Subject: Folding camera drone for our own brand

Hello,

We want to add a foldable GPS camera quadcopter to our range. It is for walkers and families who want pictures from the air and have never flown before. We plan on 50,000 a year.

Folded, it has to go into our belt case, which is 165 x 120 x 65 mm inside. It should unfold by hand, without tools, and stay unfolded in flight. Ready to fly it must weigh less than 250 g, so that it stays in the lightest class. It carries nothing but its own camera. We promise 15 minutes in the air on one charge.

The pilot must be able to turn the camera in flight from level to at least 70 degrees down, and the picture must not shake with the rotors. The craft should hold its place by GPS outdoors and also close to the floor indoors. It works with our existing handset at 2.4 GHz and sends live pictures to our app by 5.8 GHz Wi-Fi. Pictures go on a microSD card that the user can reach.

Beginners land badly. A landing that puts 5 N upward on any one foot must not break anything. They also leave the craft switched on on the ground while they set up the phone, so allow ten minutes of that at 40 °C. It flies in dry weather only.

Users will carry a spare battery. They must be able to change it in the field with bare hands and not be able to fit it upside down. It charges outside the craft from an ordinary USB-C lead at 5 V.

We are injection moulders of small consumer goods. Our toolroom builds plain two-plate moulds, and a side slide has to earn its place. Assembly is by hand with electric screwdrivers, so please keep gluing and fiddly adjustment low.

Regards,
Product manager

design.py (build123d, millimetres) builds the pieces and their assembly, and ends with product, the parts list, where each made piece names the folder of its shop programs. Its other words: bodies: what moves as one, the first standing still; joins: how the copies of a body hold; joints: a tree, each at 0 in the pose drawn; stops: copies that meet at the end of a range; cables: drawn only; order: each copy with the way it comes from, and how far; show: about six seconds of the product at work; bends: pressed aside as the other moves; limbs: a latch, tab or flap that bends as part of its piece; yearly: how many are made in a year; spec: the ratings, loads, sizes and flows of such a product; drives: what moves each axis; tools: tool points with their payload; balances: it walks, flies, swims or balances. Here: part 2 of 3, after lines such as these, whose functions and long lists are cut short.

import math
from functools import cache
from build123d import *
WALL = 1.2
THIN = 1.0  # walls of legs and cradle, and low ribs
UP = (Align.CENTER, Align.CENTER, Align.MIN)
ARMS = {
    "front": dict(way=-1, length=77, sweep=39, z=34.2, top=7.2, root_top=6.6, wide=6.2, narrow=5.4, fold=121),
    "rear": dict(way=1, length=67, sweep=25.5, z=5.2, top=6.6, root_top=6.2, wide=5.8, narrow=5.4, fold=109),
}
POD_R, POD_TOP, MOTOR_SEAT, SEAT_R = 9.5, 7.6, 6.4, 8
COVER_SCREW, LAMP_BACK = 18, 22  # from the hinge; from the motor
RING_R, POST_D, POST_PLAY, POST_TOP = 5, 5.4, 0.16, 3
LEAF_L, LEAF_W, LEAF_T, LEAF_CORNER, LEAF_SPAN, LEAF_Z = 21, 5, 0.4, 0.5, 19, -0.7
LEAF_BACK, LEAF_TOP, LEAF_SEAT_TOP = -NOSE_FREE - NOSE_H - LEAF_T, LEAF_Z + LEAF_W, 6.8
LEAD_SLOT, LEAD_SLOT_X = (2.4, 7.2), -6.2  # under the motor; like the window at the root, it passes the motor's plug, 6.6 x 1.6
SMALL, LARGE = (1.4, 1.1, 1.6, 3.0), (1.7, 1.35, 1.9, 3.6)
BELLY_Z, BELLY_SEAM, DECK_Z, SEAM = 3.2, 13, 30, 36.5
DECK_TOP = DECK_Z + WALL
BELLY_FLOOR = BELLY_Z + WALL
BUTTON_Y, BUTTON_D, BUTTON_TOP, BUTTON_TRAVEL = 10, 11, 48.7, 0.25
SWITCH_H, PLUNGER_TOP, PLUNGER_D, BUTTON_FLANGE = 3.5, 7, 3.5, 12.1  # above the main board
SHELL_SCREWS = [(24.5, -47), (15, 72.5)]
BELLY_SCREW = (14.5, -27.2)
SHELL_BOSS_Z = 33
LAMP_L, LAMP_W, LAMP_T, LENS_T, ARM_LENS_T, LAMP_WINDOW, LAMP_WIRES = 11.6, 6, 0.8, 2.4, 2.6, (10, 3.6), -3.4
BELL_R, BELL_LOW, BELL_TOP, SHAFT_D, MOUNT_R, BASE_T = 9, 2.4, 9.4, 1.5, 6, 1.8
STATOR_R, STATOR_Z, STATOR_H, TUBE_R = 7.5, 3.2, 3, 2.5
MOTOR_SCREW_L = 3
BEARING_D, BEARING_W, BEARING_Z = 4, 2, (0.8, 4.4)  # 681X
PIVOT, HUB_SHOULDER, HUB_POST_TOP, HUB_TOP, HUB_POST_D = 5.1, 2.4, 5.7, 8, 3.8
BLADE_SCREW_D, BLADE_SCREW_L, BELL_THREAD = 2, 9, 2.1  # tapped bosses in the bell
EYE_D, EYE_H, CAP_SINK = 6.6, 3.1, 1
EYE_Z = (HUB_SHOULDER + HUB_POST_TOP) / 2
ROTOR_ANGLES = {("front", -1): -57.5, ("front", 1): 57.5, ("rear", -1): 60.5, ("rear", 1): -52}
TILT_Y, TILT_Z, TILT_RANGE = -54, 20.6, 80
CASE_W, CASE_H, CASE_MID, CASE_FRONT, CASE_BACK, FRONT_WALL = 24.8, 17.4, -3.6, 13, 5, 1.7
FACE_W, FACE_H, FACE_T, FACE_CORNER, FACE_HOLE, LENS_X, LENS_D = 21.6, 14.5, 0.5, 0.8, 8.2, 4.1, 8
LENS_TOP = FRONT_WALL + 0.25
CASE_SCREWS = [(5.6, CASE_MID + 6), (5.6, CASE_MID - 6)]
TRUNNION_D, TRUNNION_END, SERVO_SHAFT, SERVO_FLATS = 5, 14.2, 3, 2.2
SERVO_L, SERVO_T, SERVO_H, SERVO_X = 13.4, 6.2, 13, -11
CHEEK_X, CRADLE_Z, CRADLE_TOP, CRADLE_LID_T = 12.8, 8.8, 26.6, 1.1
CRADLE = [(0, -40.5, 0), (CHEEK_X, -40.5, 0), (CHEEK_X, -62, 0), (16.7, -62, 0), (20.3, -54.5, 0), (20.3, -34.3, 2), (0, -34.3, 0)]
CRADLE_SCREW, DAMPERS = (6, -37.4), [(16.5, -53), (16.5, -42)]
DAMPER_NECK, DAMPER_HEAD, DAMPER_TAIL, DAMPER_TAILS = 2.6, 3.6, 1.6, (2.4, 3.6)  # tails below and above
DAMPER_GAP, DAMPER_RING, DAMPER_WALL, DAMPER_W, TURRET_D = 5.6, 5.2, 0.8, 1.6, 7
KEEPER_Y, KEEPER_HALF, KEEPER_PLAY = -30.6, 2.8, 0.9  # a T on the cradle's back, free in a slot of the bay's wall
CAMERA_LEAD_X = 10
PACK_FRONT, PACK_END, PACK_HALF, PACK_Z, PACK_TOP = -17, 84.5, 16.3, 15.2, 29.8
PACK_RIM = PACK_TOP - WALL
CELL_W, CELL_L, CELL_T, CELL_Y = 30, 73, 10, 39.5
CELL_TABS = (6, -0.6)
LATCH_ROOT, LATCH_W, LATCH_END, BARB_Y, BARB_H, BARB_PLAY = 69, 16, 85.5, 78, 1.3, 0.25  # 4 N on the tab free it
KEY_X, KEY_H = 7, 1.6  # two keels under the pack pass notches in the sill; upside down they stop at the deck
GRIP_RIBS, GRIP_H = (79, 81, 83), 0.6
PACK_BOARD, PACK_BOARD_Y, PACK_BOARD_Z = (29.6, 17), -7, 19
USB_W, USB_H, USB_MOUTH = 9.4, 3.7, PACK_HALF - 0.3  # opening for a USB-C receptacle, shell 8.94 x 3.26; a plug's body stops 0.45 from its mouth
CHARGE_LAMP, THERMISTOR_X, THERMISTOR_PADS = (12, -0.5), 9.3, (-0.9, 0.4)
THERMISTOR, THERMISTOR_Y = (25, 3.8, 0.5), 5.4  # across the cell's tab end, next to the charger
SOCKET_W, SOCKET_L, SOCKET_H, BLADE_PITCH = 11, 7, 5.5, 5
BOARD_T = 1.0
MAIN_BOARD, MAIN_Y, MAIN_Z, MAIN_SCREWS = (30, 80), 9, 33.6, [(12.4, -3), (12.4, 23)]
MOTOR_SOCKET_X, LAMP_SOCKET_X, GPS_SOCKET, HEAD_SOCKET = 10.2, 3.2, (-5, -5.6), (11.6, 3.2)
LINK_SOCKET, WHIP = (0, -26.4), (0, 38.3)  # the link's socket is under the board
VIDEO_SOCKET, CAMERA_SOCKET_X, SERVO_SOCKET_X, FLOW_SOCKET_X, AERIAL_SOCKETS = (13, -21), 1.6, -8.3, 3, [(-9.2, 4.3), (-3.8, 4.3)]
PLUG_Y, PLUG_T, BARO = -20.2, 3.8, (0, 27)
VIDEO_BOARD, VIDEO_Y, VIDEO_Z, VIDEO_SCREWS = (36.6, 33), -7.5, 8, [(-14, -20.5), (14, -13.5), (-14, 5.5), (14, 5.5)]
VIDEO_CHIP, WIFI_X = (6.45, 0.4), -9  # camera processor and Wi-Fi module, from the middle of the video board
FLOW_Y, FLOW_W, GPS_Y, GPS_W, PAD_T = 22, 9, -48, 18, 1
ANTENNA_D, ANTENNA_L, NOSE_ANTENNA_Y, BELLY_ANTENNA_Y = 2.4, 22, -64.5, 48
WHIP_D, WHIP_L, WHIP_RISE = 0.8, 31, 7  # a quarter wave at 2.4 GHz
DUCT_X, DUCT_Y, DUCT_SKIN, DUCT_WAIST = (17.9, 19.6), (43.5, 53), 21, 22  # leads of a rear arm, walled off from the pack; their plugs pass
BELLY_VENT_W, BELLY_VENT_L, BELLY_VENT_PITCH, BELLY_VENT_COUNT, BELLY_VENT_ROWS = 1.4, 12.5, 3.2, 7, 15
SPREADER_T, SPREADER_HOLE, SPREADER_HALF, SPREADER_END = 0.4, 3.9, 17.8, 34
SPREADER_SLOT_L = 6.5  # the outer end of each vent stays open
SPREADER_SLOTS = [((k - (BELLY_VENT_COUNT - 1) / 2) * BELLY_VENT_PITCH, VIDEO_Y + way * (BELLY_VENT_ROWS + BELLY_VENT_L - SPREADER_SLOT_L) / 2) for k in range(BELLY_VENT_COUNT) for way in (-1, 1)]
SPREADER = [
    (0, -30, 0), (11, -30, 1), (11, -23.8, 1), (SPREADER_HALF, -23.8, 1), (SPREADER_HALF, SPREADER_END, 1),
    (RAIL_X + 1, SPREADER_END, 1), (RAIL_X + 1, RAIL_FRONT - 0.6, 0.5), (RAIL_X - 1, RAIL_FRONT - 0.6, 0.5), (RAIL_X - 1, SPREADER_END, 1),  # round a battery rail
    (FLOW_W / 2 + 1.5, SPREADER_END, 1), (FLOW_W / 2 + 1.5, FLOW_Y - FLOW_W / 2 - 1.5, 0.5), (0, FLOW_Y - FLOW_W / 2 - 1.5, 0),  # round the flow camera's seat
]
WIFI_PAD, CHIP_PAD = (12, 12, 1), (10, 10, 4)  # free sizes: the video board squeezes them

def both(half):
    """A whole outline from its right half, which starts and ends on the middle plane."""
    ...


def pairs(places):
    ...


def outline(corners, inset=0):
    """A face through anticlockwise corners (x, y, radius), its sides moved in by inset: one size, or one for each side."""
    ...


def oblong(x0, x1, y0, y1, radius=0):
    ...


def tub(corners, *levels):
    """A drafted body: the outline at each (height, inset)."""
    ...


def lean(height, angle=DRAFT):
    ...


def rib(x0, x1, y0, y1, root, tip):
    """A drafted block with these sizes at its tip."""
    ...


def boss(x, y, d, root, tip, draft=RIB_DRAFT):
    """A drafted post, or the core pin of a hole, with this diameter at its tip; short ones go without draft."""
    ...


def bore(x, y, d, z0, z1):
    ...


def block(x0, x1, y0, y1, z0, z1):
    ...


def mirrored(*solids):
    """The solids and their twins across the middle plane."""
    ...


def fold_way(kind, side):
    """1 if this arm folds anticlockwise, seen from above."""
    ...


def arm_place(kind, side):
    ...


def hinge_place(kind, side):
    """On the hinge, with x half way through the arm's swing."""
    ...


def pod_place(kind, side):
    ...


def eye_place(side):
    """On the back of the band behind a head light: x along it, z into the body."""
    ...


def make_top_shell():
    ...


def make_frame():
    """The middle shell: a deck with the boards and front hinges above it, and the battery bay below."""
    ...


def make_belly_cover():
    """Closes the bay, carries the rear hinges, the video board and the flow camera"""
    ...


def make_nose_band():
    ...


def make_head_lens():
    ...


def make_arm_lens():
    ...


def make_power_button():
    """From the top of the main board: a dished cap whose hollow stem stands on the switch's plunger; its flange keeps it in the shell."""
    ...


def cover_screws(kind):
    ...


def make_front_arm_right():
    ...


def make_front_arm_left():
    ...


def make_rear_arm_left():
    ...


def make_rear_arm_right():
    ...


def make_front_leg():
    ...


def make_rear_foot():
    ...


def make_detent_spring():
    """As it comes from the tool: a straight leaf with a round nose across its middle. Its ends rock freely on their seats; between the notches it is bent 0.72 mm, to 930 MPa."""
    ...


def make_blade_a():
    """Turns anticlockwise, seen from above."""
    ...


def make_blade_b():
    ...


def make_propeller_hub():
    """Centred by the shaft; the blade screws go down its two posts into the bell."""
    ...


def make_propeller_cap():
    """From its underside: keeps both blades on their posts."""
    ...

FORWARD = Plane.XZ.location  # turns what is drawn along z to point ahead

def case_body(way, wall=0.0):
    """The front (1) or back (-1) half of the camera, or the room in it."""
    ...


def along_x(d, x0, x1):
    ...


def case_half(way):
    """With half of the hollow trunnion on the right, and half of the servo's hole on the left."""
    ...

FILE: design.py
def make_camera_front():
    inside = CASE_FRONT - FRONT_WALL
    with BuildPart() as case:
        add(case_half(1))
        add([rib(x - 1.45, x + 1.45, z - math.copysign(1.45, z - CASE_MID), z + math.copysign(1.9, z - CASE_MID), inside + 0.3, 0).moved(FORWARD) for x, z in CASE_SCREWS])
        add([rib(x, x + WALL, CASE_MID - 3, CASE_MID + 3, inside + 0.3, SERVO_T / 2).moved(FORWARD) for x in (-9, -3)])  # hold the servo back
        add([bore(x, z, SMALL[1], 0, 3.6).moved(FORWARD) for x, z in CASE_SCREWS], mode=Mode.SUBTRACT)
        with BuildSketch(Plane.XZ.offset(CASE_FRONT)):
            with Locations((0, CASE_MID)):
                RectangleRounded(FACE_W + 0.2, FACE_H + 0.2, 0.9)
        extrude(amount=-FACE_T, mode=Mode.SUBTRACT)
        add(bore(LENS_X, CASE_MID, FACE_HOLE, inside, CASE_FRONT).moved(FORWARD), mode=Mode.SUBTRACT)
    return case.part


def case_counterbores():
    return [boss(x, z, SMALL[3], -CASE_BACK - 1, -THIN).moved(FORWARD) for x, z in CASE_SCREWS]


def make_camera_back():
    """With a seat for the servo"""
    inside = WALL - CASE_BACK
    with BuildPart() as case:
        add(case_half(-1))
        add([(boss(x, z, 4.8, inside - 0.3, 0).moved(FORWARD) & case_body(-1, 0.3)) for x, z in CASE_SCREWS])
        add([rib(x, x + WALL, CASE_MID - 5, CASE_MID + 5, inside - 0.3, -SERVO_T / 2).moved(FORWARD) for x in (-9, -3)])
        add(rib(SERVO_X + SERVO_H + 0.05, SERVO_X + SERVO_H + 0.05 + WALL, CASE_MID - 3, CASE_MID - 0.4, inside - 0.3, -0.3).moved(FORWARD))  # end stop
        add([*case_counterbores(), *(bore(x, z, SMALL[2], -2, 0).moved(FORWARD) for x, z in CASE_SCREWS)], mode=Mode.SUBTRACT)
    return case.part


def make_faceplate():
    with BuildPart() as plate:
        with BuildSketch():
            RectangleRounded(FACE_W, FACE_H, FACE_CORNER)
            with Locations((LENS_X, 0)):
                Circle(FACE_HOLE / 2, mode=Mode.SUBTRACT)
        extrude(amount=FACE_T)
    return plate.part


def cradle_body(wall=0.0):
    bevel = [] if wall else [(CRADLE_Z, 0.7)]
    return tub(both(CRADLE), *bevel, (CRADLE_Z + (wall or 0.7), wall + lean(CRADLE_TOP - CRADLE_Z, 0.6)), (CRADLE_TOP, wall))


def cradle_slots():
    """Forks for the trunnion and for the servo's flats, and the way of the leads"""
    slots = []
    for side, half, low in ((1, TRUNNION_D / 2 + 0.1, None), (-1, SERVO_FLATS / 2, TILT_Z - SERVO_SHAFT / 2)):
        with BuildPart() as slot:
            with BuildSketch(Plane.YZ.offset(side * (CHEEK_X + 0.6))):
                knee, low_end = (TILT_Z, TILT_Z) if low is None else (TILT_Z + 1, low)
                points = [(half, low_end), *([(half, knee)] if low else []), (half + 0.5, CRADLE_TOP + 1)]
                Polygon(*((TILT_Y + y, z) for y, z in points), *((TILT_Y - y, z) for y, z in points[::-1]), align=None)
                if low is None:
                    with Locations((TILT_Y, TILT_Z)):
                        Circle(half)
            extrude(amount=1.2, both=True)
        slots.append(slot.part)
    return [*slots, rib(CAMERA_LEAD_X - 2, CAMERA_LEAD_X + 2, -36, -33.5, CRADLE_TOP + 1, BELLY_SEAM)]


def make_camera_cradle():
    with BuildPart() as cradle:
        add(cradle_body())
        add(cradle_body(THIN), mode=Mode.SUBTRACT)
        add([rib(x - 1.5, x + 1.5, y - 2.3, y + 2.3, CRADLE_Z + 0.6, CRADLE_TOP) for x, y in pairs([CRADLE_SCREW])])
        add([bore(x, y, SMALL[1], CRADLE_TOP - 3.6, CRADLE_TOP) for x, y in pairs([CRADLE_SCREW])], mode=Mode.SUBTRACT)
        add(rib(-CHEEK_X - 0.5, -CHEEK_X - 1.5, TILT_Y - 3, TILT_Y + 3, CRADLE_Z + 0.6, TILT_Z + 2.5))  # thickens the fork that takes the servo's torque
        foot = BELLY_SEAM + KEEPER_PLAY  # the keeper touches nothing until a knock or a tug moves the cradle by its play
        add([rib(-WALL / 2 + 0.1, WALL / 2 - 0.1, CRADLE[-1][1] - 0.5, KEEPER_Y + 0.5, CRADLE_TOP, foot), rib(-KEEPER_HALF, KEEPER_HALF, KEEPER_Y, KEEPER_Y + THIN, CRADLE_TOP, foot)])
        add(cradle_slots(), mode=Mode.SUBTRACT)
    return cradle.part


def make_cradle_lid():
    """Hangs on the dampers, and its tongues close the forks"""
    with BuildPart() as lid:
        add(tub(both(CRADLE), (CRADLE_TOP, 0), (CRADLE_TOP + CRADLE_LID_T, 0.05)))
        add(rib(CHEEK_X + 0.1, CHEEK_X + 0.1 + WALL, TILT_Y - 2.5, TILT_Y + 2.5, CRADLE_TOP + 0.2, TILT_Z + TRUNNION_D / 2 + 0.1))
        add(rib(-CHEEK_X - 0.1, -CHEEK_X - 0.1 - WALL, TILT_Y - 1, TILT_Y + 1, CRADLE_TOP + 0.2, TILT_Z + SERVO_SHAFT / 2))
        with BuildSketch(Plane.XY.offset(CRADLE_TOP)):
            with Locations(*pairs(DAMPERS)):
                Circle(DAMPER_NECK / 2)
            with Locations(*pairs([CRADLE_SCREW])):
                Circle(SMALL[2] / 2)
        extrude(amount=CRADLE_LID_T, mode=Mode.SUBTRACT)
    return lid.part


def make_damper():
    """From the top of the cradle: a ring spring between two collared necks, whose heads are drawn through their holes by the tails"""
    neck, head, tail = DAMPER_NECK / 2, DAMPER_HEAD / 2, DAMPER_TAIL / 2
    low, high = CRADLE_LID_T, CRADLE_LID_T + DAMPER_GAP
    with BuildPart() as damper:  # 0.13 N/mm in 30 Shore A: the camera's six modes lie from 10 to 53 Hz, and the rotors hover at 113
        with BuildSketch(Plane.XZ):
            for root, way, plate, length in zip((low, high), (-1, 1), (CRADLE_LID_T, WALL), DAMPER_TAILS):
                stud = [(0, -0.6), (head, -0.6), (head, 0), (neck, 0), (neck, plate), (head, plate), (head, plate + 0.4), (tail, plate + 1.6), (tail, plate + 1.6 + length), (0, plate + 1.6 + length)]
                Polygon(*[(r, root + way * z) for r, z in stud][::way], align=None)
        revolve(axis=Axis.Z)
        with BuildSketch(Plane.XZ):
            with Locations((0, (low + high) / 2)):
                Circle(DAMPER_RING / 2)
                Circle(DAMPER_RING / 2 - DAMPER_WALL, mode=Mode.SUBTRACT)
        extrude(amount=DAMPER_W / 2, both=True)
    return damper.part


# ---------------------------------------------------------------- battery pack

PACK = oblong(-PACK_HALF, PACK_HALF, PACK_FRONT, PACK_END, 1.5)
SOCKET_Z = PACK_BOARD_Z + BOARD_T
USB_SILL = SOCKET_Z - 0.2


def tray_body(wall=0.0):
    walls = [wall, wall * THIN / WALL] * 2
    return tub(PACK, (PACK_Z + wall, [w + lean(PACK_RIM - PACK_Z, 0.6) for w in walls]), (PACK_RIM, walls))


def nose_bevel(z, high, long):
    """Takes the edge at the height z off the pack's nose, to lead it into the bay."""
    with BuildPart() as wedge:
        with BuildSketch(Plane.YZ):
            Polygon((PACK_FRONT - long, z + 2 * high), (PACK_FRONT - long, z - high), (PACK_FRONT + 2 * long, z - high), align=None)
        extrude(amount=PACK_HALF + 1, both=True)
    return wedge.part


def tray_notches():
    """For the contact socket, for the charging socket, and for the catch to dip into."""
    return [
        rib(-SOCKET_W / 2 - 0.1, SOCKET_W / 2 + 0.1, PACK_FRONT - 1, PACK_FRONT + 1.8, PACK_RIM + 1, SOCKET_Z),
        rib(PACK_HALF - 1.8, PACK_HALF + 1, PACK_BOARD_Y - USB_W / 2, PACK_BOARD_Y + USB_W / 2, PACK_RIM + 1, USB_SILL),
        rib(-LATCH_W / 2 - 0.4, LATCH_W / 2 + 0.4, PACK_END - 2, PACK_END + 1, PACK_RIM + 1, PACK_RIM - 2.6),
    ]


def make_battery_tray():
    low = PACK_Z + WALL - 0.3
    with BuildPart() as tray:
        add(tray_body())
        add(tray_body(WALL), mode=Mode.SUBTRACT)
        add(mirrored(*(rib(13.4, 15.6, PACK_BOARD_Y + y - WALL / 2, PACK_BOARD_Y + y + WALL / 2, low, PACK_BOARD_Z) for y in (-6.8, 6.8))))  # under the board
        end = PACK_BOARD_Y + PACK_BOARD[1] / 2 + 0.15
        add(mirrored(rib(10, 15.6, end, end + WALL, low, PACK_BOARD_Z + 4)))  # between board and cell
        behind = CELL_Y + CELL_L / 2 + 0.5
        add(rib(-15.6, 15.6, behind, behind + WALL, low, PACK_RIM - 1.6))  # shuts the cell off from the catch's opening
        add(mirrored(rib(KEY_X - WALL / 2, KEY_X + WALL / 2, PACK_FRONT + 3, behind, PACK_Z + 0.3, PACK_Z - KEY_H)))
        add(mirrored(*(rib(PACK_HALF - 0.5, PACK_HALF + GRIP_H - 0.15, y - 0.55, y + 0.55, PACK_RIM, PACK_Z + 1) for y in GRIP_RIBS)))  # finger and thumb draw the pack by these
        add([*tray_notches(), nose_bevel(PACK_Z, 1, 1.2)], mode=Mode.SUBTRACT)
        with BuildSketch(Plane.XY.offset(PACK_Z)):
            with Locations((0, PACK_BOARD_Y)), GridLocations(2.4, 1, 5, 1):
                SlotOverall(10, 1.2, rotation=90)  # air comes in under the charger
        extrude(amount=WALL, mode=Mode.SUBTRACT)
    return tray.part


def make_battery_lid():
    with BuildPart() as lid:
        add(tub(PACK, (PACK_RIM, 0), (PACK_TOP, 0.05)))
        add(nose_bevel(PACK_TOP, -0.4, 0.8), mode=Mode.SUBTRACT)
        with BuildSketch(Plane.XY.offset(PACK_RIM)):
            with Locations(*pairs([(LATCH_W / 2 + 0.5, LATCH_ROOT + 15)])):
                SlotOverall(30, 1, rotation=90)  # frees the catch
            with Locations((0, PACK_BOARD_Y)), GridLocations(3, 1, 5, 1):
                SlotOverall(8, 1.2, rotation=90)  # vents over the charger
            with Locations(CHARGE_LAMP):
                Circle(0.8)
        extrude(amount=WALL, mode=Mode.SUBTRACT)
        with BuildSketch(Plane.YZ):
            Polygon((BARB_Y - 3.2, PACK_TOP), (BARB_Y, PACK_TOP), (BARB_Y, PACK_TOP + BARB_H), (BARB_Y - 0.5, PACK_TOP + BARB_H), align=None)  # barb
            Polygon((82, PACK_RIM), (LATCH_END, PACK_RIM), (LATCH_END, PACK_TOP + 0.8), (83.4, PACK_TOP + 0.8), (82.6, PACK_TOP), (82, PACK_TOP), align=None)  # thumb tab
        extrude(amount=LATCH_W / 2 - 0.5, both=True)
        add(rib(-SOCKET_W / 2, SOCKET_W / 2, PACK_FRONT + 0.15, PACK_FRONT + 0.15 + WALL, PACK_RIM + 0.2, SOCKET_Z + SOCKET_H))  # closes the socket's notch
        add(rib(PACK_HALF - 0.15 - THIN, PACK_HALF - 0.15, PACK_BOARD_Y - USB_W / 2 + 0.1, PACK_BOARD_Y + USB_W / 2 - 0.1, PACK_RIM + 0.2, USB_SILL + USB_H))  # and the charging socket's
        add(mirrored(*(rib(13.7, 14.9, PACK_BOARD_Y + y - WALL / 2, PACK_BOARD_Y + y + WALL / 2, PACK_RIM + 0.2, SOCKET_Z) for y in (-7.6, 7.8))))  # hold the board down
        add(mirrored(*(rib(14, 15.2, y - 3, y + 3, PACK_RIM + 0.2, PACK_RIM - 0.9) for y in (15, 68))))  # line the lid up
    return lid.part


# ---------------------------------------------------------------- boards and pads


def bare_board(size, thickness, holes=(), hole=SMALL[2]):
    with BuildPart() as board:
        with BuildSketch():
            RectangleRounded(*size, 1)
            if holes:
                with Locations(*holes):
                    Circle(hole / 2, mode=Mode.SUBTRACT)
        extrude(amount=thickness)
    return board.part


MAIN_HOLES = [(x, y - MAIN_Y) for x, y in pairs(MAIN_SCREWS)]
VIDEO_HOLES = [(x, y - VIDEO_Y) for x, y in VIDEO_SCREWS]


def make_main_board():
    return bare_board(MAIN_BOARD, BOARD_T, MAIN_HOLES)


def make_video_board():
    return bare_board(VIDEO_BOARD, BOARD_T, VIDEO_HOLES)


def make_battery_board():
    return bare_board(PACK_BOARD, BOARD_T)


def make_lamp_board():
    return bare_board((LAMP_L, LAMP_W), LAMP_T)


GPS_PAD, BARO_PAD, PAD_CORNER = (16, 16, PAD_T), (6, 6, 3), 1


def foam_pad(length, width, thickness):
    with BuildPart() as pad:
        with BuildSketch():
            RectangleRounded(length, width, PAD_CORNER)
        extrude(amount=thickness)
    return pad.part


def make_gps_pad():
    return foam_pad(*GPS_PAD)


def make_barometer_foam():
    return foam_pad(*BARO_PAD)


def make_heat_spreader():
    """Taped to the belly's floor; the video board's bosses locate it"""
    with BuildPart() as plate:
        with BuildSketch():
            add(outline(both(SPREADER)))
            with Locations(*VIDEO_SCREWS):
                Circle(SPREADER_HOLE / 2, mode=Mode.SUBTRACT)
            with Locations(*SPREADER_SLOTS):
                SlotOverall(SPREADER_SLOT_L, BELLY_VENT_W, rotation=90, mode=Mode.SUBTRACT)
        extrude(amount=SPREADER_T)
    return plate.part


# ---------------------------------------------------------------- bought parts


def cross_screw(d, length, head, high, tip, flat=False):
    with BuildPart() as screw:
        with BuildSketch(Plane.XZ):
            rim = high * (0.8 if flat else 0.6)
            Polygon((head * 0.36, high), (0, high), (0, -length), (d * (0.1 if tip > d / 2 else 0.38), -length), (d / 2, tip - length), (d / 2, 0), (head / 2, 0), (head / 2, rim), align=None)
        revolve(axis=Axis.Z)
        with BuildSketch(Plane.XY.offset(high)):
            Rectangle(head * 0.56, d * 0.26)
            Rectangle(d * 0.26, head * 0.56)
        extrude(amount=-high * 0.7, mode=Mode.SUBTRACT)
    return screw.part


def make_small_screw():
    return cross_screw(SMALL[0], 4, 2.7, 1.16, 1.12)


def make_shell_screw():
    return cross_screw(LARGE[0], 6, 3.2, 1.41, 1.36)


def make_motor_screw():
    return cross_screw(1.6, MOTOR_SCREW_L, 3.8, 0.9, 0.2, flat=True)


def make_blade_screw():
    return cross_screw(BLADE_SCREW_D, BLADE_SCREW_L, 4.8, CAP_SINK, 0.25, flat=True)


def make_motor_base():
    """Three tapped lobes and the bearing tube."""
    with BuildPart() as base:
        with BuildSketch():
            Circle(3.7)
            with PolarLocations(MOUNT_R / 2, 3):
                SlotCenterToCenter(MOUNT_R, 3.4)
            with PolarLocations(MOUNT_R, 3):
                Circle(0.8, mode=Mode.SUBTRACT)
        extrude(amount=BASE_T)
        Cylinder(TUBE_R, BEARING_Z[1] + BEARING_W, align=UP)
        Cylinder(BEARING_D / 2 - 0.3, BELL_TOP, align=UP, mode=Mode.SUBTRACT)
        add([bore(0, 0, BEARING_D, 0, BEARING_Z[0] + BEARING_W), bore(0, 0, BEARING_D, BEARING_Z[1], BELL_TOP)], mode=Mode.SUBTRACT)
    return base.part


def make_motor_stator():
    """Nine teeth."""
    with BuildPart() as stator:
        with BuildSketch(Plane.XY.offset(STATOR_Z)):
            Circle(STATOR_R)
            Circle(STATOR_R - 0.6, mode=Mode.SUBTRACT)
            with PolarLocations(STATOR_R, 9, 20):
                Rectangle(2, 1.1, mode=Mode.SUBTRACT)
            with PolarLocations(5.1, 9):
                Rectangle(4, 1.1)
            Circle(3.5)
            Circle(TUBE_R, mode=Mode.SUBTRACT)
        extrude(amount=STATOR_H)
    return stator.part


def make_motor_winding():
    """Nine coils and the wires that link them."""
    with BuildPart() as coil:
        with BuildSketch(Plane.YZ.offset(3.7)):
            with Locations((0, STATOR_Z + STATOR_H / 2)):
                RectangleRounded(2.5, STATOR_H + 1.6, 0.9)
                Rectangle(1.1, STATOR_H, mode=Mode.SUBTRACT)
        extrude(amount=2.9)
    with BuildPart() as winding:
        with PolarLocations(0, 9):
            add(coil.part)
        with BuildSketch(Plane.XY.offset(STATOR_Z - 0.6)):
            Circle(4.1)
            Circle(3.4, mode=Mode.SUBTRACT)
        extrude(amount=0.4)
    return winding.part


def make_motor_bearing():
    with BuildPart() as bearing:
        Cylinder(BEARING_D / 2, BEARING_W, align=UP)
        Hole(SHAFT_D / 2 + 0.02)
    return bearing.part


def make_motor_bell():
    """Steel rim, and a slotted top with two tapped bosses."""
    with BuildPart() as bell:
        with BuildSketch(Plane.XZ):
            under, seam = BELL_TOP - 0.9, BELL_TOP - 1.3
            Polygon((SHAFT_D / 2, BELL_TOP), (SHAFT_D / 2, 6.5), (1.3, 6.5), (2.2, under), (BELL_R - 1, under), (BELL_R - 0.45, seam - 0.4), (BELL_R - 0.45, BELL_LOW), (BELL_R, BELL_LOW), (BELL_R, seam - 0.1), (BELL_R - 0.1, seam), (BELL_R, seam + 0.1), (BELL_R, BELL_TOP - 0.7), (BELL_R - 0.9, BELL_TOP), align=None)
        revolve(axis=Axis.Z)
        with BuildSketch(Plane.XY.offset(BELL_TOP)):
            for across, middle, length in ((-1.2, 5.9, 3.4), (0.5, 5.8, 3.6), (2.2, 6, 2.2)):
                with PolarLocations(0, 2), PolarLocations(0, 2, 50, 136), Locations((middle, across)):
                    Rectangle(length, 0.85)
        extrude(amount=-1, mode=Mode.SUBTRACT)
        with Locations((PIVOT, 0, BELL_TOP - BELL_THREAD), (-PIVOT, 0, BELL_TOP - BELL_THREAD)):
            Cylinder(1.8, BELL_THREAD - 0.5, align=UP)
            Cylinder(BLADE_SCREW_D / 2, BELL_THREAD, align=UP, mode=Mode.SUBTRACT)
    return bell.part


def make_motor_magnets():
    """Twelve poles, bonded in a ring."""
    with BuildPart() as magnets:
        with BuildSketch(Plane.XY.offset(STATOR_Z - 0.3)):
            Circle(BELL_R - 0.45)
            Circle(STATOR_R + 0.25, mode=Mode.SUBTRACT)
            with PolarLocations(STATOR_R + 0.3, 12):
                Rectangle(1, 0.9, mode=Mode.SUBTRACT)
        extrude(amount=STATOR_H + 0.6)
    return magnets.part


def make_motor_shaft():
    with BuildPart() as shaft:
        add(bore(0, 0, SHAFT_D, 0.15, BELL_TOP + HUB_POST_TOP - 0.3))
        chamfer(shaft.edges().sort_by(Axis.Z)[-1], 0.2)
        add(bore(0, 0, 2.6, 0.35, BEARING_Z[0] - 0.05))  # retaining ring
    return shaft.part


def make_servo_case():
    with BuildPart() as case:
        add(block(SERVO_X, SERVO_X + SERVO_H, -SERVO_T / 2, SERVO_T / 2, SERVO_T / 2 - SERVO_L, SERVO_T / 2))
        fillet(case.edges().filter_by(Axis.X), 1)
        add(along_x(SERVO_SHAFT + 0.06, SERVO_X, SERVO_X + 3), mode=Mode.SUBTRACT)
    return case.part


def make_servo_output():
    with BuildPart() as output:
        add(along_x(SERVO_SHAFT, -TRUNNION_END, SERVO_X + 2.95))
        add([block(-TRUNNION_END, 0.2 - CHEEK_X, s * SERVO_FLATS / 2, s * 3, -3, 3) for s in (-1, 1)], mode=Mode.SUBTRACT)
    return output.part


def make_camera_module():
    """Sensor board, holder and M7 barrel, from the inside of the case's front wall, looking along +z."""
    with BuildPart() as module:
        with BuildSketch():
            RectangleRounded(8.6, 8.6, 0.4)
        extrude(amount=-6)
        Cylinder(LENS_D / 2 - 0.5, LENS_TOP - 0.55, align=UP)
    return module.part


def make_lens_ring():
    with BuildPart() as ring:
        with BuildSketch(Plane.XZ):
            r = LENS_D / 2
            Polygon((r - 0.48, 0), (r, 0), (r, LENS_TOP - 0.2), (r - 0.2, LENS_TOP), (r - 0.48, LENS_TOP - 0.15), align=None)
        revolve(axis=Axis.Z)
    return ring.part


def make_lens_glass():
    with BuildPart() as glass:
        with BuildSketch(Plane.XZ):
            with BuildLine():
                Polyline((0, LENS_TOP), (0, LENS_TOP - 0.55), (3.2, LENS_TOP - 0.55), (3.2, LENS_TOP - 0.45))
                RadiusArc((3.2, LENS_TOP - 0.45), (0, LENS_TOP), -11.6)
            make_face()
        revolve(axis=Axis.Z)
    return glass.part


def make_flow_camera():
    with BuildPart() as camera:
        Box(FLOW_W, FLOW_W, 4.5, align=UP)
        add(bore(0, 0, 5, -0.9, 0))
        add(Solid.make_cone(1.8, 1, 0.5, Plane.XY.offset(-0.9)), mode=Mode.SUBTRACT)
    return camera.part


def gap_pad(size):
    with BuildPart() as pad:
        Box(*size, align=UP)
    return pad.part


def make_radio_pad():
    return gap_pad(WIFI_PAD)


def make_processor_pad():
    return gap_pad(CHIP_PAD)


def make_gps_board():
    with BuildPart() as module:
        Box(GPS_W - 3, GPS_W - 3, 1.6, align=UP)  # shield over receiver and compass
        add(block(-GPS_W / 2, GPS_W / 2, -GPS_W / 2, GPS_W / 2, 1.6, 2.4))
    return module.part


def make_gps_patch():
    with BuildPart() as patch:
        with BuildSketch(Plane.XY.offset(2.4)):
            RectangleRounded(15, 15, 1.5)
        extrude(amount=4)
        add([block(-5.5, 5.5, -5.5, 5.5, 6.4, 6.5), bore(0, 1.2, 2, 6.4, 6.9)])
    return patch.part


def make_antenna():
    with BuildPart() as antenna:
        add([along_x(ANTENNA_D, -ANTENNA_L / 2, ANTENNA_L / 2 - 1), along_x(0.8, -ANTENNA_L / 2 - 6, 0)])
    return antenna.part


def make_receiver_antenna():
    """From its hole in the main board: up, and back under the spine."""
    bend = 3
    with BuildPart() as whip:
        with BuildLine(Plane.YZ):
            FilletPolyline((0, 0), (0, WHIP_RISE), (WHIP_L - WHIP_RISE + bend * (2 - math.pi / 2), WHIP_RISE), radius=bend)
        with BuildSketch():
            Circle(WHIP_D / 2)
        sweep()
    return whip.part


def make_thermistor():
    with BuildPart() as film:
        Box(*THERMISTOR, align=UP)
    return film.part


def make_cell():
    with BuildPart() as cell:
        Box(CELL_W, CELL_L, CELL_T, align=UP)
        fillet(cell.edges().filter_by(Axis.Y), 2.5)
    return cell.part


def contact_blades(*levels):
    """Both blades, 0.6 x 3.4, or their slots: the section at each (y, inset)."""
    z = SOCKET_Z + SOCKET_H / 2
    return [tub(oblong(x - 0.3, x + 0.3, z - 1.7, z + 1.7), *((-y, inset) for y, inset in levels)).moved(FORWARD) for x in (-BLADE_PITCH / 2, BLADE_PITCH / 2)]


def make_battery_socket():
    with BuildPart() as socket:
        add(block(-SOCKET_W / 2, SOCKET_W / 2, PACK_FRONT, PACK_FRONT + SOCKET_L, SOCKET_Z, SOCKET_Z + SOCKET_H))
        add(contact_blades((PACK_FRONT, -0.5), (PACK_FRONT + 0.8, -0.04), (PACK_FRONT + 5.3, -0.04)), mode=Mode.SUBTRACT)
    return socket.part


def make_battery_plug():
    with BuildPart() as plug:
        add(block(-SOCKET_W / 2, SOCKET_W / 2, PLUG_Y - PLUG_T / 2, PLUG_Y + PLUG_T / 2, SOCKET_Z, MAIN_Z))
        add(contact_blades((PLUG_Y, 0), (PACK_FRONT + 4.3, 0), (PACK_FRONT + 5, 0.2)))
    return plug.part

def make_switch_body():
    """A 6 x 6 body with a riveted steel cover and four gull-wing terminals."""
    with BuildPart() as body:
        Box(6, 6, SWITCH_H - 0.4, align=UP)
        add(block(-2.85, 2.85, -2.85, 2.85, SWITCH_H - 0.4, SWITCH_H))
        with Locations((0, 0, SWITCH_H)), GridLocations(4.56, 4.56, 2, 2):
            Cylinder(0.42, 0.2, align=UP)
        add(bore(0, 0, PLUNGER_D + 0.2, SWITCH_H - 1.3, SWITCH_H + 1), mode=Mode.SUBTRACT)
        with BuildSketch(Plane.XZ.offset(2.25), Plane.XZ.offset(-2.25)):
            Polygon((2.7, 1), (3.4, 1), (3.4, 0), (4.5, 0), (4.5, 0.3), (3.7, 0.3), (3.7, 1.3), (2.7, 1.3), align=None)
            mirror(about=Plane.YZ)
        extrude(amount=0.35, both=True)
    return body.part


def make_switch_plunger():
    with BuildPart() as plunger:
        add(bore(0, 0, PLUNGER_D, SWITCH_H - 0.8, PLUNGER_TOP))
        chamfer(plunger.edges().sort_by(Axis.Z)[-1], 0.15)
    return plunger.part


# ---------------------------------------------------------------- assembly

CORNERS = [("front", -1), ("front", 1), ("rear", -1), ("rear", 1)]
NAMES = ["front left", "front right", "rear left", "rear right"]
FLIP = Rot(180, 0, 0)
MOTORS = [pod_place(*c) * Pos(0, 0, MOTOR_SEAT) for c in CORNERS]
ROTORS = [Pos(m.position) * Rot(0, 0, ROTOR_ANGLES[c]) for m, c in zip(MOTORS, CORNERS)]
HUBS = [r * Pos(0, 0, BELL_TOP) for r in ROTORS]
PIVOTS = [[h * Rot(0, 0, a) * Pos(PIVOT, 0, 0) for a in (0, 180)] for h in HUBS]
LAMPS = [pod_place(*c) * Pos(-LAMP_BACK, 0, 0) for c in CORNERS]
CAMERA = Pos(0, TILT_Y, TILT_Z)
LENS = CAMERA * FORWARD * Pos(LENS_X, CASE_MID, CASE_FRONT - FRONT_WALL)
SWITCH = Pos(0, BUTTON_Y, MAIN_Z + BOARD_T)
GPS = Pos(0, GPS_Y, DECK_TOP + PAD_T)
GAP_PADS = Pos(0, VIDEO_Y, BELLY_FLOOR + SPREADER_T)
HERE = Location()

if __name__ == "__main__":
    leg, foot, leaf, arm_lens, head_lens, lamp = make_front_leg(), make_rear_foot(), make_detent_spring(), make_arm_lens(), make_head_lens(), make_lamp_board()
    base, stator, winding, bearing, bell, magnets, shaft = make_motor_base(), make_motor_stator(), make_motor_winding(), make_motor_bearing(), make_motor_bell(), make_motor_magnets(), make_motor_shaft()
    hub, cap, blade_a, blade_b, damper, antenna = make_propeller_hub(), make_propeller_cap(), make_blade_a(), make_blade_b(), make_damper(), make_antenna()
    small_screw, shell_screw, motor_screw, blade_screw = make_small_screw(), make_shell_screw(), make_motor_screw(), make_blade_screw()
    assembly = Compound(children=[
        HERE * make_frame(),  # Frame-1
        HERE * make_top_shell(),  # Top shell-1
        HERE * make_belly_cover(),  # Belly cover-1
        HERE * make_nose_band(),  # Nose band-1
        *[eye_place(side) * head_lens for side in (-1, 1)],  # Head lens
        SWITCH * make_power_button(),  # Power button-1
        arm_place("front", -1) * make_front_arm_left(),  # Front arm left-1
        arm_place("front", 1) * make_front_arm_right(),  # Front arm right-1
        arm_place("rear", -1) * make_rear_arm_left(),  # Rear arm left-1
        arm_place("rear", 1) * make_rear_arm_right(),  # Rear arm right-1
        *[arm_place("front", side) * leg for side in (-1, 1)],  # Front leg
        *[arm_place("rear", side) * foot for side in (-1, 1)],  # Rear foot
        *[hinge_place(*c) * Pos(LEAF_BACK, 0, LEAF_Z + LEAF_W / 2) * Rot(0, 90, 0) * leaf for c in CORNERS],  # Detent spring
        *[place * arm_lens for place in LAMPS[:2]],  # Green lens
        *[place * arm_lens for place in LAMPS[2:]],  # Red lens
        *[place * Pos(0, 0, ARM_LENS_T + LAMP_T) * FLIP * lamp for place in LAMPS],  # Lamp board
        *[eye_place(side) * Pos(0, 0, LENS_T + LAMP_T) * FLIP * lamp for side in (-1, 1)],  # Lamp board
        *[place * base for place in MOTORS],  # Motor base
        *[place * stator for place in MOTORS],  # Motor stator
        *[place * winding for place in MOTORS],  # Motor winding
        *[place * Pos(0, 0, z) * bearing for place in MOTORS for z in BEARING_Z],  # Motor bearing
        *[place * bell for place in ROTORS],  # Motor bell
        *[place * magnets for place in ROTORS],  # Motor magnets
        *[place * shaft for place in ROTORS],  # Motor shaft
        *[place * hub for place in HUBS],  # Propeller hub
        *[place * Pos(0, 0, HUB_POST_TOP) * cap for place in HUBS],  # Propeller cap
        *[place * Pos(0, 0, EYE_Z) * blade_a for place in PIVOTS[0] + PIVOTS[3]],  # Blade A
        *[place * Pos(0, 0, EYE_Z) * blade_b for place in PIVOTS[1] + PIVOTS[2]],  # Blade B
        HERE * make_camera_cradle(),  # Camera cradle-1
        HERE * make_cradle_lid(),  # Cradle lid-1
        *[Pos(x, y, CRADLE_TOP) * damper for x, y in pairs(DAMPERS)],  # Damper
        CAMERA * make_camera_front(),  # Camera front-1
        CAMERA * make_camera_back(),  # Camera back-1
        CAMERA * FORWARD * Pos(0, CASE_MID, CASE_FRONT - FACE_T) * make_faceplate(),  # Faceplate-1
        LENS * make_camera_module(),  # Camera module-1
        LENS * make_lens_ring(),  # Lens ring-1
        LENS * make_lens_glass(),  # Lens glass-1
        CAMERA * make_servo_case(),  # Servo case-1
        CAMERA * make_servo_output(),  # Servo output-1
        Pos(0, MAIN_Y, MAIN_Z) * make_main_board(),  # Main board-1
        HERE * make_battery_plug(),  # Battery plug-1
        SWITCH * make_switch_body(),  # Switch body-1
        SWITCH * make_switch_plunger(),  # Switch plunger-1
        Pos(*BARO, MAIN_Z + BOARD_T) * make_barometer_foam(),  # Barometer foam-1
        Pos(0, VIDEO_Y, VIDEO_Z) * make_video_board(),  # Video board-1
        Pos(0, 0, BELLY_FLOOR) * make_heat_spreader(),  # Heat spreader-1
        GAP_PADS * Pos(WIFI_X, 0) * make_radio_pad(),  # Radio pad-1
        GAP_PADS * Pos(*VIDEO_CHIP) * make_processor_pad(),  # Processor pad-1
        Pos(0, FLOW_Y, BELLY_FLOOR) * make_flow_camera(),  # Flow camera-1
        Pos(0, GPS_Y, DECK_TOP) * make_gps_pad(),  # GPS pad-1
        GPS * make_gps_board(),  # GPS module-1
        GPS * make_gps_patch(),  # GPS patch-1
        Pos(0, NOSE_ANTENNA_Y, DECK_TOP + ANTENNA_D / 2) * antenna,  # Antenna-1
        Pos(0, BELLY_ANTENNA_Y, BELLY_FLOOR + ANTENNA_D / 2) * Rot(0, 0, -90) * antenna,  # Antenna-2
        Pos(*WHIP, MAIN_Z + BOARD_T) * make_receiver_antenna(),  # Receiver antenna-1
        HERE * make_battery_tray(),  # Battery tray-1
        HERE * make_battery_lid(),  # Battery lid-1
        Pos(0, CELL_Y, PACK_Z + WALL) * make_cell(),  # Cell-1
        Pos(0, THERMISTOR_Y, PACK_Z + WALL + CELL_T) * make_thermistor(),  # Thermistor-1
        Pos(0, PACK_BOARD_Y, PACK_BOARD_Z) * make_battery_board(),  # Battery board-1
        HERE * make_battery_socket(),  # Battery socket-1
        *[place * Rot(0, 0, a) * Pos(MOUNT_R, 0, -WALL) * FLIP * motor_screw for place in MOTORS for a in (0, 120, 240)],  # Motor screw
        *[place * Pos(0, 0, HUB_TOP - CAP_SINK) * blade_screw for two in PIVOTS for place in two],  # Blade screw
        *[arm_place(*c) * Pos(x, 0, WALL) * FLIP * small_screw for c in CORNERS for x in cover_screws(c[0])],  # Small screw
        *[Pos(x, y, MAIN_Z + BOARD_T) * small_screw for x, y in pairs(MAIN_SCREWS)],  # Small screw
        *[Pos(x, y, VIDEO_Z + BOARD_T) * small_screw for x, y in VIDEO_SCREWS],  # Small screw
        *[CAMERA * FORWARD * Pos(x, z, -THIN) * FLIP * small_screw for x, z in CASE_SCREWS],  # Small screw
        *[Pos(x, y, CRADLE_TOP + CRADLE_LID_T) * small_screw for x, y in pairs([CRADLE_SCREW])],  # Small screw
        *[arm_place(*c) * Pos(0, 0, POST_TOP - WALL) * FLIP * shell_screw for c in CORNERS],  # Shell screw
        *[Pos(x, y, SHELL_BOSS_Z - WALL) * FLIP * shell_screw for x, y in pairs(SHELL_SCREWS)],  # Shell screw
        *[Pos(x, y, BELLY_SEAM - WALL) * FLIP * shell_screw for x, y in pairs([BELLY_SCREW])],  # Shell screw
    ])


# ---------------------------------------------------------------- product


def xyz(place):
    return [round(v, 3) for v in (place.position if isinstance(place, Location) else place)]


def copies(name, *numbers):
    return [f"{name}-{n}" for n in numbers]


def made(folder, material, finish, **more):
    return dict(folder=folder, material=material, finish=finish, **more)


def lead(d, colours, *runs):
    """Wires of these colours through runs of (body, place, points): in a round bundle, or in a row along the direction that follows a point's x, y and z."""
    owners, spots, rows = zip(*((body, (place * Pos(p[:3])).position, p[3:] and Vector(p[3]).normalized()) for body, place, points in runs for p in points))
    steps = [(b - a).normalized() for a, b in zip(spots, spots[1:])]
    ways = [(a + b).normalized() for a, b in zip(steps[:1] + steps, steps + steps[-1:])]
    across, sections, count = Vector(1, 1, 1), [], len(colours)
    for spot, way in zip(spots, ways):
        across = (across - way * across.dot(way)).normalized()
        sections.append(Plane(spot, x_dir=across, z_dir=way).location)
    radius = d / 2 / math.sin(math.pi / count) if count > 1 else 0
    on = lambda k, at, row: at.position + row * d * (k - (count - 1) / 2) if row != () else at * Rot(0, 0, 360 * k / count) * Pos(radius, 0, 0)
    return [{"d": d, "finish": f"{colour} rubber", "through": [[body, xyz(on(k, at, row)), xyz(way)] for body, at, way, row in zip(owners, sections, ways, rows)]} for k, colour in enumerate(colours)]


GREY, ARM_GREY, BLACK, STEEL = "#8d9094 plastic", "#7b7f85 plastic", "#1d1d1f plastic", "nickel"
MOTOR = "brushless outrunner motor 1503, 4200 KV, 3.7 V, 4 A, shaft 1.5"
SERVO = "micro servo 1.7 g, 3.3 to 4.2 V, gears 250:1, potentiometer, 0.02 N m"
CAMERA_UNIT = "camera module, 1/4 inch sensor, 120 deg M7 lens, 2.8 V 0.3 W"
GPS_UNIT = "GPS receiver with compass and 15 mm patch, 2.7 to 3.6 V 0.1 W"
SWITCH_UNIT = "tactile switch 6 x 6 x 7, surface mount, 3.5 N"
X, Y, Z, DOWN, AHEAD = [1, 0, 0], [0, 1, 0], [0, 0, 1], [0, 0, -1], [0, -1, 0]
ARM_COPIES = ["Front arm left-1", "Front arm right-1", "Rear arm left-1", "Rear arm right-1"]
COVERS = copies("Front leg", 1, 2) + copies("Rear foot", 1, 2)
ARM_LENSES = copies("Green lens", 1, 2) + copies("Red lens", 1, 2)
BLADES = [copies("Blade A", 1, 2), copies("Blade B", 1, 2), copies("Blade B", 3, 4), copies("Blade A", 3, 4)]
SPINS = [1, -1, -1, 1]
FOLDED = {f"{name} fold": fold_way(*c) * ARMS[c[0]]["fold"] for name, c in zip(NAMES, CORNERS)}
LATCH_DIP, BLADE_SWING, STOW_SKEW = -9.4, (-111, 113), 10


def stowed(k, turns=0):
    """Joint values that lay both blades of a rotor back toward its arm's hinge, clear of the body."""
    corner, name = CORNERS[k], NAMES[k]
    across = arm_place(*corner).orientation.Z + 90 + fold_way(*corner) * STOW_SKEW - ROTOR_ANGLES[corner]
    return {f"{name} rotor": round((across + 180) % 360 - 180, 1) + SPINS[k] * 360 * turns, f"{name} blade 1": 90, f"{name} blade 2": -90}


bodies = {
    "frame": ["Frame-1"],
    "camera": ["Camera front-1", "Camera back-1", "Faceplate-1", "Camera module-1", "Lens ring-1", "Lens glass-1", "Servo case-1", *copies("Small screw", 17, 18)],
    "button": ["Power button-1", "Switch plunger-1"],
    "battery": ["Battery tray-1", "Battery lid-1", "Cell-1", "Thermistor-1", "Battery board-1", "Battery socket-1"],
}
joins = [
    *([f"Head lens-{n}", "Nose band-1", "glue"] for n in (1, 2)),
    *([f"Lamp board-{n + 4}", f"Head lens-{n}", "glue"] for n in (1, 2)),
    *([f"Damper-{n}", plate, "snap"] for n in (1, 2, 3, 4) for plate in ("Cradle lid-1", "Frame-1")),  # rubber heads, pulled through their holes by their tails
    ["Faceplate-1", "Camera front-1", "glue"],  # double-sided tape, as under the pads, the heat spreader, the cell and its thermistor
    ["Camera module-1", "Camera front-1", "glue"],
    ["Lens ring-1", "Camera module-1", "glue"],
    ["Lens glass-1", "Camera module-1", "glue"],
    ["Battery plug-1", "Main board-1", "solder"],
    ["Switch body-1", "Main board-1", "solder"],
    ["Receiver antenna-1", "Main board-1", "solder"],
    ["Power button-1", "Switch plunger-1", "rests"],  # it can lift 0.5 until its flange meets the top shell
    ["Barometer foam-1", "Main board-1", "glue"],
    ["Flow camera-1", "Belly cover-1", "glue"],
    ["Heat spreader-1", "Belly cover-1", "glue"],
    *([pad, "Heat spreader-1", "glue"] for pad in ("Radio pad-1", "Processor pad-1")),
    ["GPS pad-1", "Frame-1", "glue"],
    ["GPS module-1", "GPS pad-1", "glue"],
    ["Antenna-1", "Frame-1", "glue"],
    ["Antenna-2", "Belly cover-1", "glue"],
    ["Battery lid-1", "Battery tray-1", "weld"],
    ["Cell-1", "Battery tray-1", "glue"],
    ["Thermistor-1", "Cell-1", "glue"],
    ["Battery socket-1", "Battery board-1", "solder"],
]
joints = [
    {"name": "camera tilt", "type": "hinge", "on": "frame", "moves": "camera", "at": xyz(CAMERA), "axis": X, "range": [0, TILT_RANGE]},
    {"name": "power button", "type": "slide", "on": "frame", "moves": "button", "at": xyz(SWITCH), "axis": DOWN, "range": [0, BUTTON_TRAVEL], "holds_by": ["Switch plunger-1", "Switch body-1"]},
    {"name": "battery slide", "type": "slide", "on": "frame", "moves": "battery", "at": [0, CELL_Y, PACK_Z], "axis": Y, "range": [0, 103], "comes_out": True, "after": {"battery catch": LATCH_DIP}, "holds_by": ["Battery lid-1", "Frame-1"]},
]
drives = [{"joint": "camera tilt", "by": ["Servo output-1", "Servo case-1"], "rated": 0.007, "peak": 0.02, "speed": 30}]
stops, bends, arm_steps, propeller_steps, arm_leads = [], [], [], [], []

for k, (name, (kind, side)) in enumerate(zip(NAMES, CORNERS)):
    n, size, way, fold = k + 1, ARMS[kind], fold_way(kind, side), FOLDED[f"{name} fold"]
    still = [f"Motor base-{n}", f"Motor stator-{n}", f"Motor winding-{n}", *copies("Motor bearing", 2 * n - 1, 2 * n)]
    turning = [f"Motor bell-{n}", f"Motor magnets-{n}", f"Motor shaft-{n}"]
    motor_screws, blade_screws, screws = copies("Motor screw", 3 * n - 2, 3 * n - 1, 3 * n), copies("Blade screw", 2 * n - 1, 2 * n), copies("Small screw", 2 * n - 1, 2 * n)
    bodies[f"{name} arm"] = [ARM_COPIES[k], COVERS[k], ARM_LENSES[k], f"Lamp board-{n}", *still, *motor_screws, *screws]
    bodies[f"{name} rotor"] = [*turning, f"Propeller hub-{n}", f"Propeller cap-{n}", *blade_screws]
    joins += [[ARM_LENSES[k], COVERS[k], "glue"], [f"Lamp board-{n}", ARM_LENSES[k], "glue"]]

    # The blades are laid back along their arm before it folds, and the rear arms fold first.
    after = stowed(k)
    if kind == "front":
        after |= stowed(k + 2) | {f"{NAMES[k + 2]} fold": FOLDED[f"{NAMES[k + 2]} fold"]}
    joints.append({"name": f"{name} fold", "type": "hinge", "on": "frame", "moves": f"{name} arm", "at": xyz(arm_place(kind, side)), "axis": Z, "range": sorted([0, fold]), "after": after, "lifted": True, "holds_by": [f"Detent spring-{n}", ARM_COPIES[k]]})
    stops += [{"joint": f"{name} fold", "at": at, "between": [ARM_COPIES[k], "Frame-1" if kind == "front" else "Belly cover-1"]} for at in (0, fold)]
    if side > 0:
        bends.append([f"Detent spring-{n}", ARM_COPIES[k]])
    joints.append({"name": f"{name} rotor", "type": "hinge", "on": f"{name} arm", "moves": f"{name} rotor", "at": xyz(ROTORS[k]), "axis": Z})
    drives.append({"joint": f"{name} rotor", "by": [f"Motor base-{n}", f"Motor bell-{n}"], "rated": 0.005, "peak": 0.0085, "speed": 58000})  # hover: 6,800 rpm, 4.5 mN m, 2.2 A; full: 9,600 rpm, 4 A, 0.95 N
    swing = sorted(SPINS[k] * angle for angle in BLADE_SWING)
    for j in (0, 1):
        bodies[f"{name} blade {j + 1}"] = [BLADES[k][j]]
        joints.append({"name": f"{name} blade {j + 1}", "type": "hinge", "on": f"{name} rotor", "moves": f"{name} blade {j + 1}", "at": xyz(PIVOTS[k][j] * Pos(0, 0, EYE_Z)), "axis": Z, "range": swing, "holds_by": "load"})  # free; the spin flings it out
        stops += [{"joint": f"{name} blade {j + 1}", "at": at, "between": [BLADES[k][j], f"Propeller hub-{n}"]} for at in swing]

    arm_steps += [
        {"group": f"{name} cover", "steps": [{"put": [COVERS[k]]}, {"put": [ARM_LENSES[k]], "from": Z, "travel": 10}, {"put": [f"Lamp board-{n}"], "from": Z, "travel": 10}]},
        {"group": f"{name} arm", "steps": [{"put": [ARM_COPIES[k]]}, {"put": still + turning, "from": Z, "travel": 10}, {"put": motor_screws, "from": DOWN, "travel": 12}, {"put": [f"@{name} cover"], "from": DOWN, "travel": 15}, {"put": screws, "from": DOWN, "travel": 10}]},
    ]
    propeller_steps += [{"put": [f"Propeller hub-{n}"], "from": Z, "travel": 12}, {"put": BLADES[k], "from": Z, "travel": 12}, {"put": [f"Propeller cap-{n}"], "from": Z, "travel": 8}, {"put": blade_screws, "from": Z, "travel": 12}]

# Supply rails
#   VBAT, 3.7 V, 17 A at full throttle and 19 A peak: cell > protection and 30 A fuse on the battery board > blade socket and plug, 20 A > main board, four bridges.
#     Each bridge reads its own shunt and holds the motor to 4.5 A (3.7 A rms a phase; plugs 4 A, wires AWG 24, transistors 9 A), and stops it when it stalls.
#     The protection cuts at 29 A at the least (low limit of its chip, hot transistors).
#   VSW, 3.7 V, 1.2 A: VBAT through the power latch, which the button closes and the processor holds; without it the bridges get no throttle and sleep, and every drive stops.
#     Held for 5 s, the button resets the processor through a timer of its own: the throttles stop and the latch drops, whatever the firmware does.
#   +2V8, 0.2 A: regulator on the main board, which holds while the cell sags; processor, receiver, inertial sensor, barometer, GPS.
#   Video board, from VSW, 0.7 A: step-down converters for 3.3 V (0.45 A), 1.8 V (0.11 A) and 0.9 V (0.45 A); a regulator for 2.8 V (0.14 A), for both cameras.
#   Charging, 5 V, 1 A, with the pack out of the craft: USB-C socket > switching charger on the battery board; the thermistor on the cell allows 2 to 44 C.
# Loads
#   Rotor motors: bridges U11 to U14 with Q11 to Q46 > J1 to J4 > motor lead.  No brakes or encoders: the bridges read the back voltage.
#   Arm lamps: Q3 > J11 to J14 > lamp lead.  Head lamps: Q4 > J7, J8 > head lamp lead.
#   GPS and compass: J5 > GPS lead.  Video board: J6 > link lead > its J1.  Power button: SW1 on the main board.  Handset: receiver antenna > U5.
#   Tilt servo with its potentiometer: processor > link lead > video board J3 > servo lead.  Camera: J2.  Flow camera: J4.  Wi-Fi antennas: J6, J7.
UPRIGHT_PLUG = 6.3  # mated height of a JST SH
PLUG_TOP, EDGE_PLUG_Z = MAIN_Z + BOARD_T + UPRIGHT_PLUG, MAIN_Z + BOARD_T + 1
VIDEO_TOP = VIDEO_Z + BOARD_T
PHASES, PAIR, SIGNAL = ("red", "black", "white"), ("red", "black"), ("red", "black", "grey")
cables = []
for name, (kind, side) in zip(NAMES, CORNERS):
    length, way, z0, top = ARMS[kind]["length"], fold_way(kind, side), ARMS[kind]["z"], ARMS[kind]["root_top"]
    edge, duct, row = MAIN_Y + ARMS[kind]["way"] * MAIN_BOARD[1] / 2, sum(DUCT_X) / 2, (side, 0, 0)
    motor = [
        [(length - 5.6, 0, 8.4), (length + LEAD_SLOT_X, 0, 5.6), (length - 9.5, 0, 3.4), (length - 15, way * 2.4, 3.7), (length - 28, way * 2.6, 3.7), (COVER_SCREW + 4, way * 3.1, 3.6), (COVER_SCREW - 5, way * 3, 3.7), (9, way * 4, top - 1.2), (4.5, way * 6.3, top - 0.9)],
        [(3.6, way * 6.4, 5.9), (-1, way * 7, 6.1), (-4.5, way * 7.2, 6.2)],
        [(17, -24, 40.4), (15.4, -28.5, 40), (15, -33.5, 38.6), (13, -37, 37), (MOTOR_SOCKET_X + 0.4, -35, EDGE_PLUG_Z + 0.2, row), (MOTOR_SOCKET_X, edge, EDGE_PLUG_Z, row)] if kind == "front" else
        [(duct, 46.2, 12, (0, 1, -0.6)), (duct, 47.4, 15, Y), (duct, 47.4, 22, Y), (duct, 47.4, 31, Y), (17.6, 48.6, 35.5, Y), (15.2, 52.5, 38), (12, 55, 37.2), (MOTOR_SOCKET_X + 0.3, 53, EDGE_PLUG_Z + 0.2, row), (MOTOR_SOCKET_X, edge, EDGE_PLUG_Z, row)],
    ]
    lamp = [
        [(length - LAMP_BACK + LAMP_WIRES, 0, ARM_LENS_T + LAMP_T + 0.3), (length - LAMP_BACK - 9, way * 0.6, 3), (COVER_SCREW + 8, way * 2.6, 1.9), (COVER_SCREW, way * 3.6, 1.8), (COVER_SCREW - 7, way * 3.4, 2.2), (8, way * 4.6, top - 2), (3.5, way * 7.6, top - 1.3)],
        [(4, way * 8, 5.6), (-1, way * 8.7, 5.6), (-4.3, way * 8.8, 5.6)],
        [(16.4, -22, 40), (13.4, -28, 40), (11, -34, 39.4), (6.5, -37, 37.4), (LAMP_SOCKET_X + 0.3, -34.5, EDGE_PLUG_Z), (LAMP_SOCKET_X, edge, EDGE_PLUG_Z)] if kind == "front" else
        [(duct, 43.8, 12), (duct, 44.7, 15), (duct, 44.7, 22), (duct, 44.7, 31), (16.8, 46, 36.5), (12, 52, 39.6), (6, 55, 37.6), (LAMP_SOCKET_X + 0.3, 52.5, EDGE_PLUG_Z), (LAMP_SOCKET_X, edge, EDGE_PLUG_Z)],
    ]
    for d, colours, (in_arm, round_ring, inside) in ((1.1, PHASES, motor), (0.4, PAIR, lamp)):
        cables += lead(d, colours, (f"{name} arm", arm_place(kind, side), in_arm), ("frame", hinge_place(kind, side), round_ring), ("frame", HERE, [(side * x, *rest) for x, *rest in inside]))
for side in (-1, 1):
    cables += lead(0.4, PAIR, ("frame", eye_place(side), [(LAMP_WIRES, 0, LENS_T + LAMP_T), (LAMP_WIRES, side * 0.6, 5)]), ("frame", HERE, [(side * x, y, z) for x, y, z in ((12.6, -57.5, 37.4), (12, -48, 39.5), (12, -30, 42.8), (11.8, -6, 44), (11.6, 1.5, 43.6), (*HEAD_SOCKET, PLUG_TOP))]))
    cables += lead(1.6, ["red" if side > 0 else "black"], ("battery", HERE, [(side * CELL_TABS[0], y, z) for y, z in ((CELL_Y - CELL_L / 2, 22.5), (CELL_TABS[1], SOCKET_Z + 0.3))]))
for y, shift in zip(THERMISTOR_PADS, (0.5, -0.5)):
    film = PACK_Z + WALL + CELL_T + 0.25
    cables += lead(0.4, ["black"], ("battery", HERE, [(THERMISTOR[0] / 2, THERMISTOR_Y + shift, film), (13.6 + shift, 3.6, film + 0.3), (11 + shift, 1, 25.5), (THERMISTOR_X, y, 22), (THERMISTOR_X, y, SOCKET_Z)]))
out_of_camera = lambda s: [(16.3 + s, -52.5, 19.6), (16.6 + s, -45, 17), (15.6 + s, -38.4, 15.2), (CAMERA_LEAD_X + s + 0.5, -36.4, 14.9), (CAMERA_LEAD_X + s, -31, 14.7)]
cables += [
    *lead(0.55, SIGNAL, ("frame", HERE, [(0, GPS_Y + GPS_W / 2, 34.4), (-0.5, -35, 37.4), (-3, -28, 41), (-5, -14, 44), (-5, -7.5, 43.8), (*GPS_SOCKET, PLUG_TOP)])),
    *lead(0.65, SIGNAL, ("frame", HERE, [(*LINK_SOCKET, MAIN_Z - UPRIGHT_PLUG), (0.8, -26.3, 22.5), (5, -25.6, 19.2), (10, -23, 19.4), (12.6, -21.4, 18), (*VIDEO_SOCKET, VIDEO_TOP + UPRIGHT_PLUG)])),  # ahead of the pack's nose
    *lead(0.7, SIGNAL, ("camera", CAMERA, [(LENS_X + 1, -5.5, CASE_MID), (7, -2, -2.2), (10.5, -0.6, -0.2), (13.5, -0.6, 0)]), ("frame", HERE, [*out_of_camera(0.7), (7.5, -27.5, 13), (3, -27, 10.6), (CAMERA_SOCKET_X, -23.5, VIDEO_TOP + 1)])),  # ten cores
    *lead(0.4, SIGNAL, ("camera", CAMERA, [(SERVO_X + SERVO_H, 0.6, -3), (7, 0.8, -1.8), (10.5, 0.8, -0.3), (13.5, 0.8, 0)]), ("frame", HERE, [*out_of_camera(-0.9), (5, -28.6, 13.6), (-5.5, -27.5, 11.5), (SERVO_SOCKET_X, -23.5, VIDEO_TOP + 1.5)])),
    *lead(0.45, SIGNAL, ("frame", HERE, [(0, FLOW_Y - FLOW_W / 2, 8), (FLOW_SOCKET_X - 0.6, 13, 9), (FLOW_SOCKET_X, VIDEO_Y + VIDEO_BOARD[1] / 2, VIDEO_TOP + 1.2)])),
    *lead(0.8, ["black"], ("frame", HERE, [(ANTENNA_L / 2 - 1, NOSE_ANTENNA_Y, 32.4), (11.6, -62.5, 32.4), (10.6, -56, 32.2), (10.6, -42, 32), (7, -35, 32), (-1, -32.6, 32.2), (-4.1, -29.8, 31), (-4.3, -28.6, 24), (-5.5, -25, 15), (-9.2, -16, VIDEO_TOP + 3.2), (-9.2, -2, VIDEO_TOP + 2.6), (*AERIAL_SOCKETS[0], VIDEO_TOP + 1.2)])),
    *lead(0.8, ["black"], ("frame", HERE, [(0, BELLY_ANTENNA_Y - ANTENNA_L / 2 + 1, 5.6), (-2, 34, 6), (-7.4, 28, 7.5), (-6, 13, 10), (*AERIAL_SOCKETS[1], VIDEO_TOP + 1.2)])),
]

rotor_turns = lambda turns: {f"{name} rotor": spin * 360 * turns for name, spin in zip(NAMES, SPINS)}
put_away = lambda word: {joint: angle for k in range(4) for joint, angle in stowed(k, 4).items() if word in joint}
folds = lambda kind: {joint: angle for joint, angle in FOLDED.items() if joint.startswith(kind)}

product = {
    "name": "Folding GPS camera quadcopter",
    "yearly": 50000,
    "pieces": {
        "Frame": made("frame", "ABS", GREY),
        "Top shell": made("top_shell", "ABS", GREY),
        "Belly cover": made("belly_cover", "ABS", GREY),
        "Nose band": made("nose_band", "ABS", GREY),
        "Head lens": made("head_lens", "PC", "#ffffff plastic"),
        "Power button": made("power_button", "ABS", GREY),
        "Front arm left": made("front_arm_left", "PC-ABS", ARM_GREY),
        "Front arm right": made("front_arm_right", "PC-ABS", ARM_GREY),
        "Rear arm left": made("rear_arm_left", "PC-ABS", ARM_GREY),
        "Rear arm right": made("rear_arm_right", "PC-ABS", ARM_GREY),
        "Front leg": made("front_leg", "PC-ABS", ARM_GREY),
        "Rear foot": made("rear_foot", "PC-ABS", ARM_GREY),
        "Detent spring": made("detent_spring", "stainless spring steel 301", "stainless steel", flexible=True),
        "Green lens": made("arm_lens", "PC", "#2fae55 plastic"),
        "Red lens": made("arm_lens", "PC", "#d02a20 plastic"),
        "Propeller hub": made("propeller_hub", "PA6-GF30", BLACK),
        "Propeller cap": made("propeller_cap", "PA6-GF30", BLACK),
        "Blade A": made("blade_a", "PA6", "#2b2b2d plastic"),
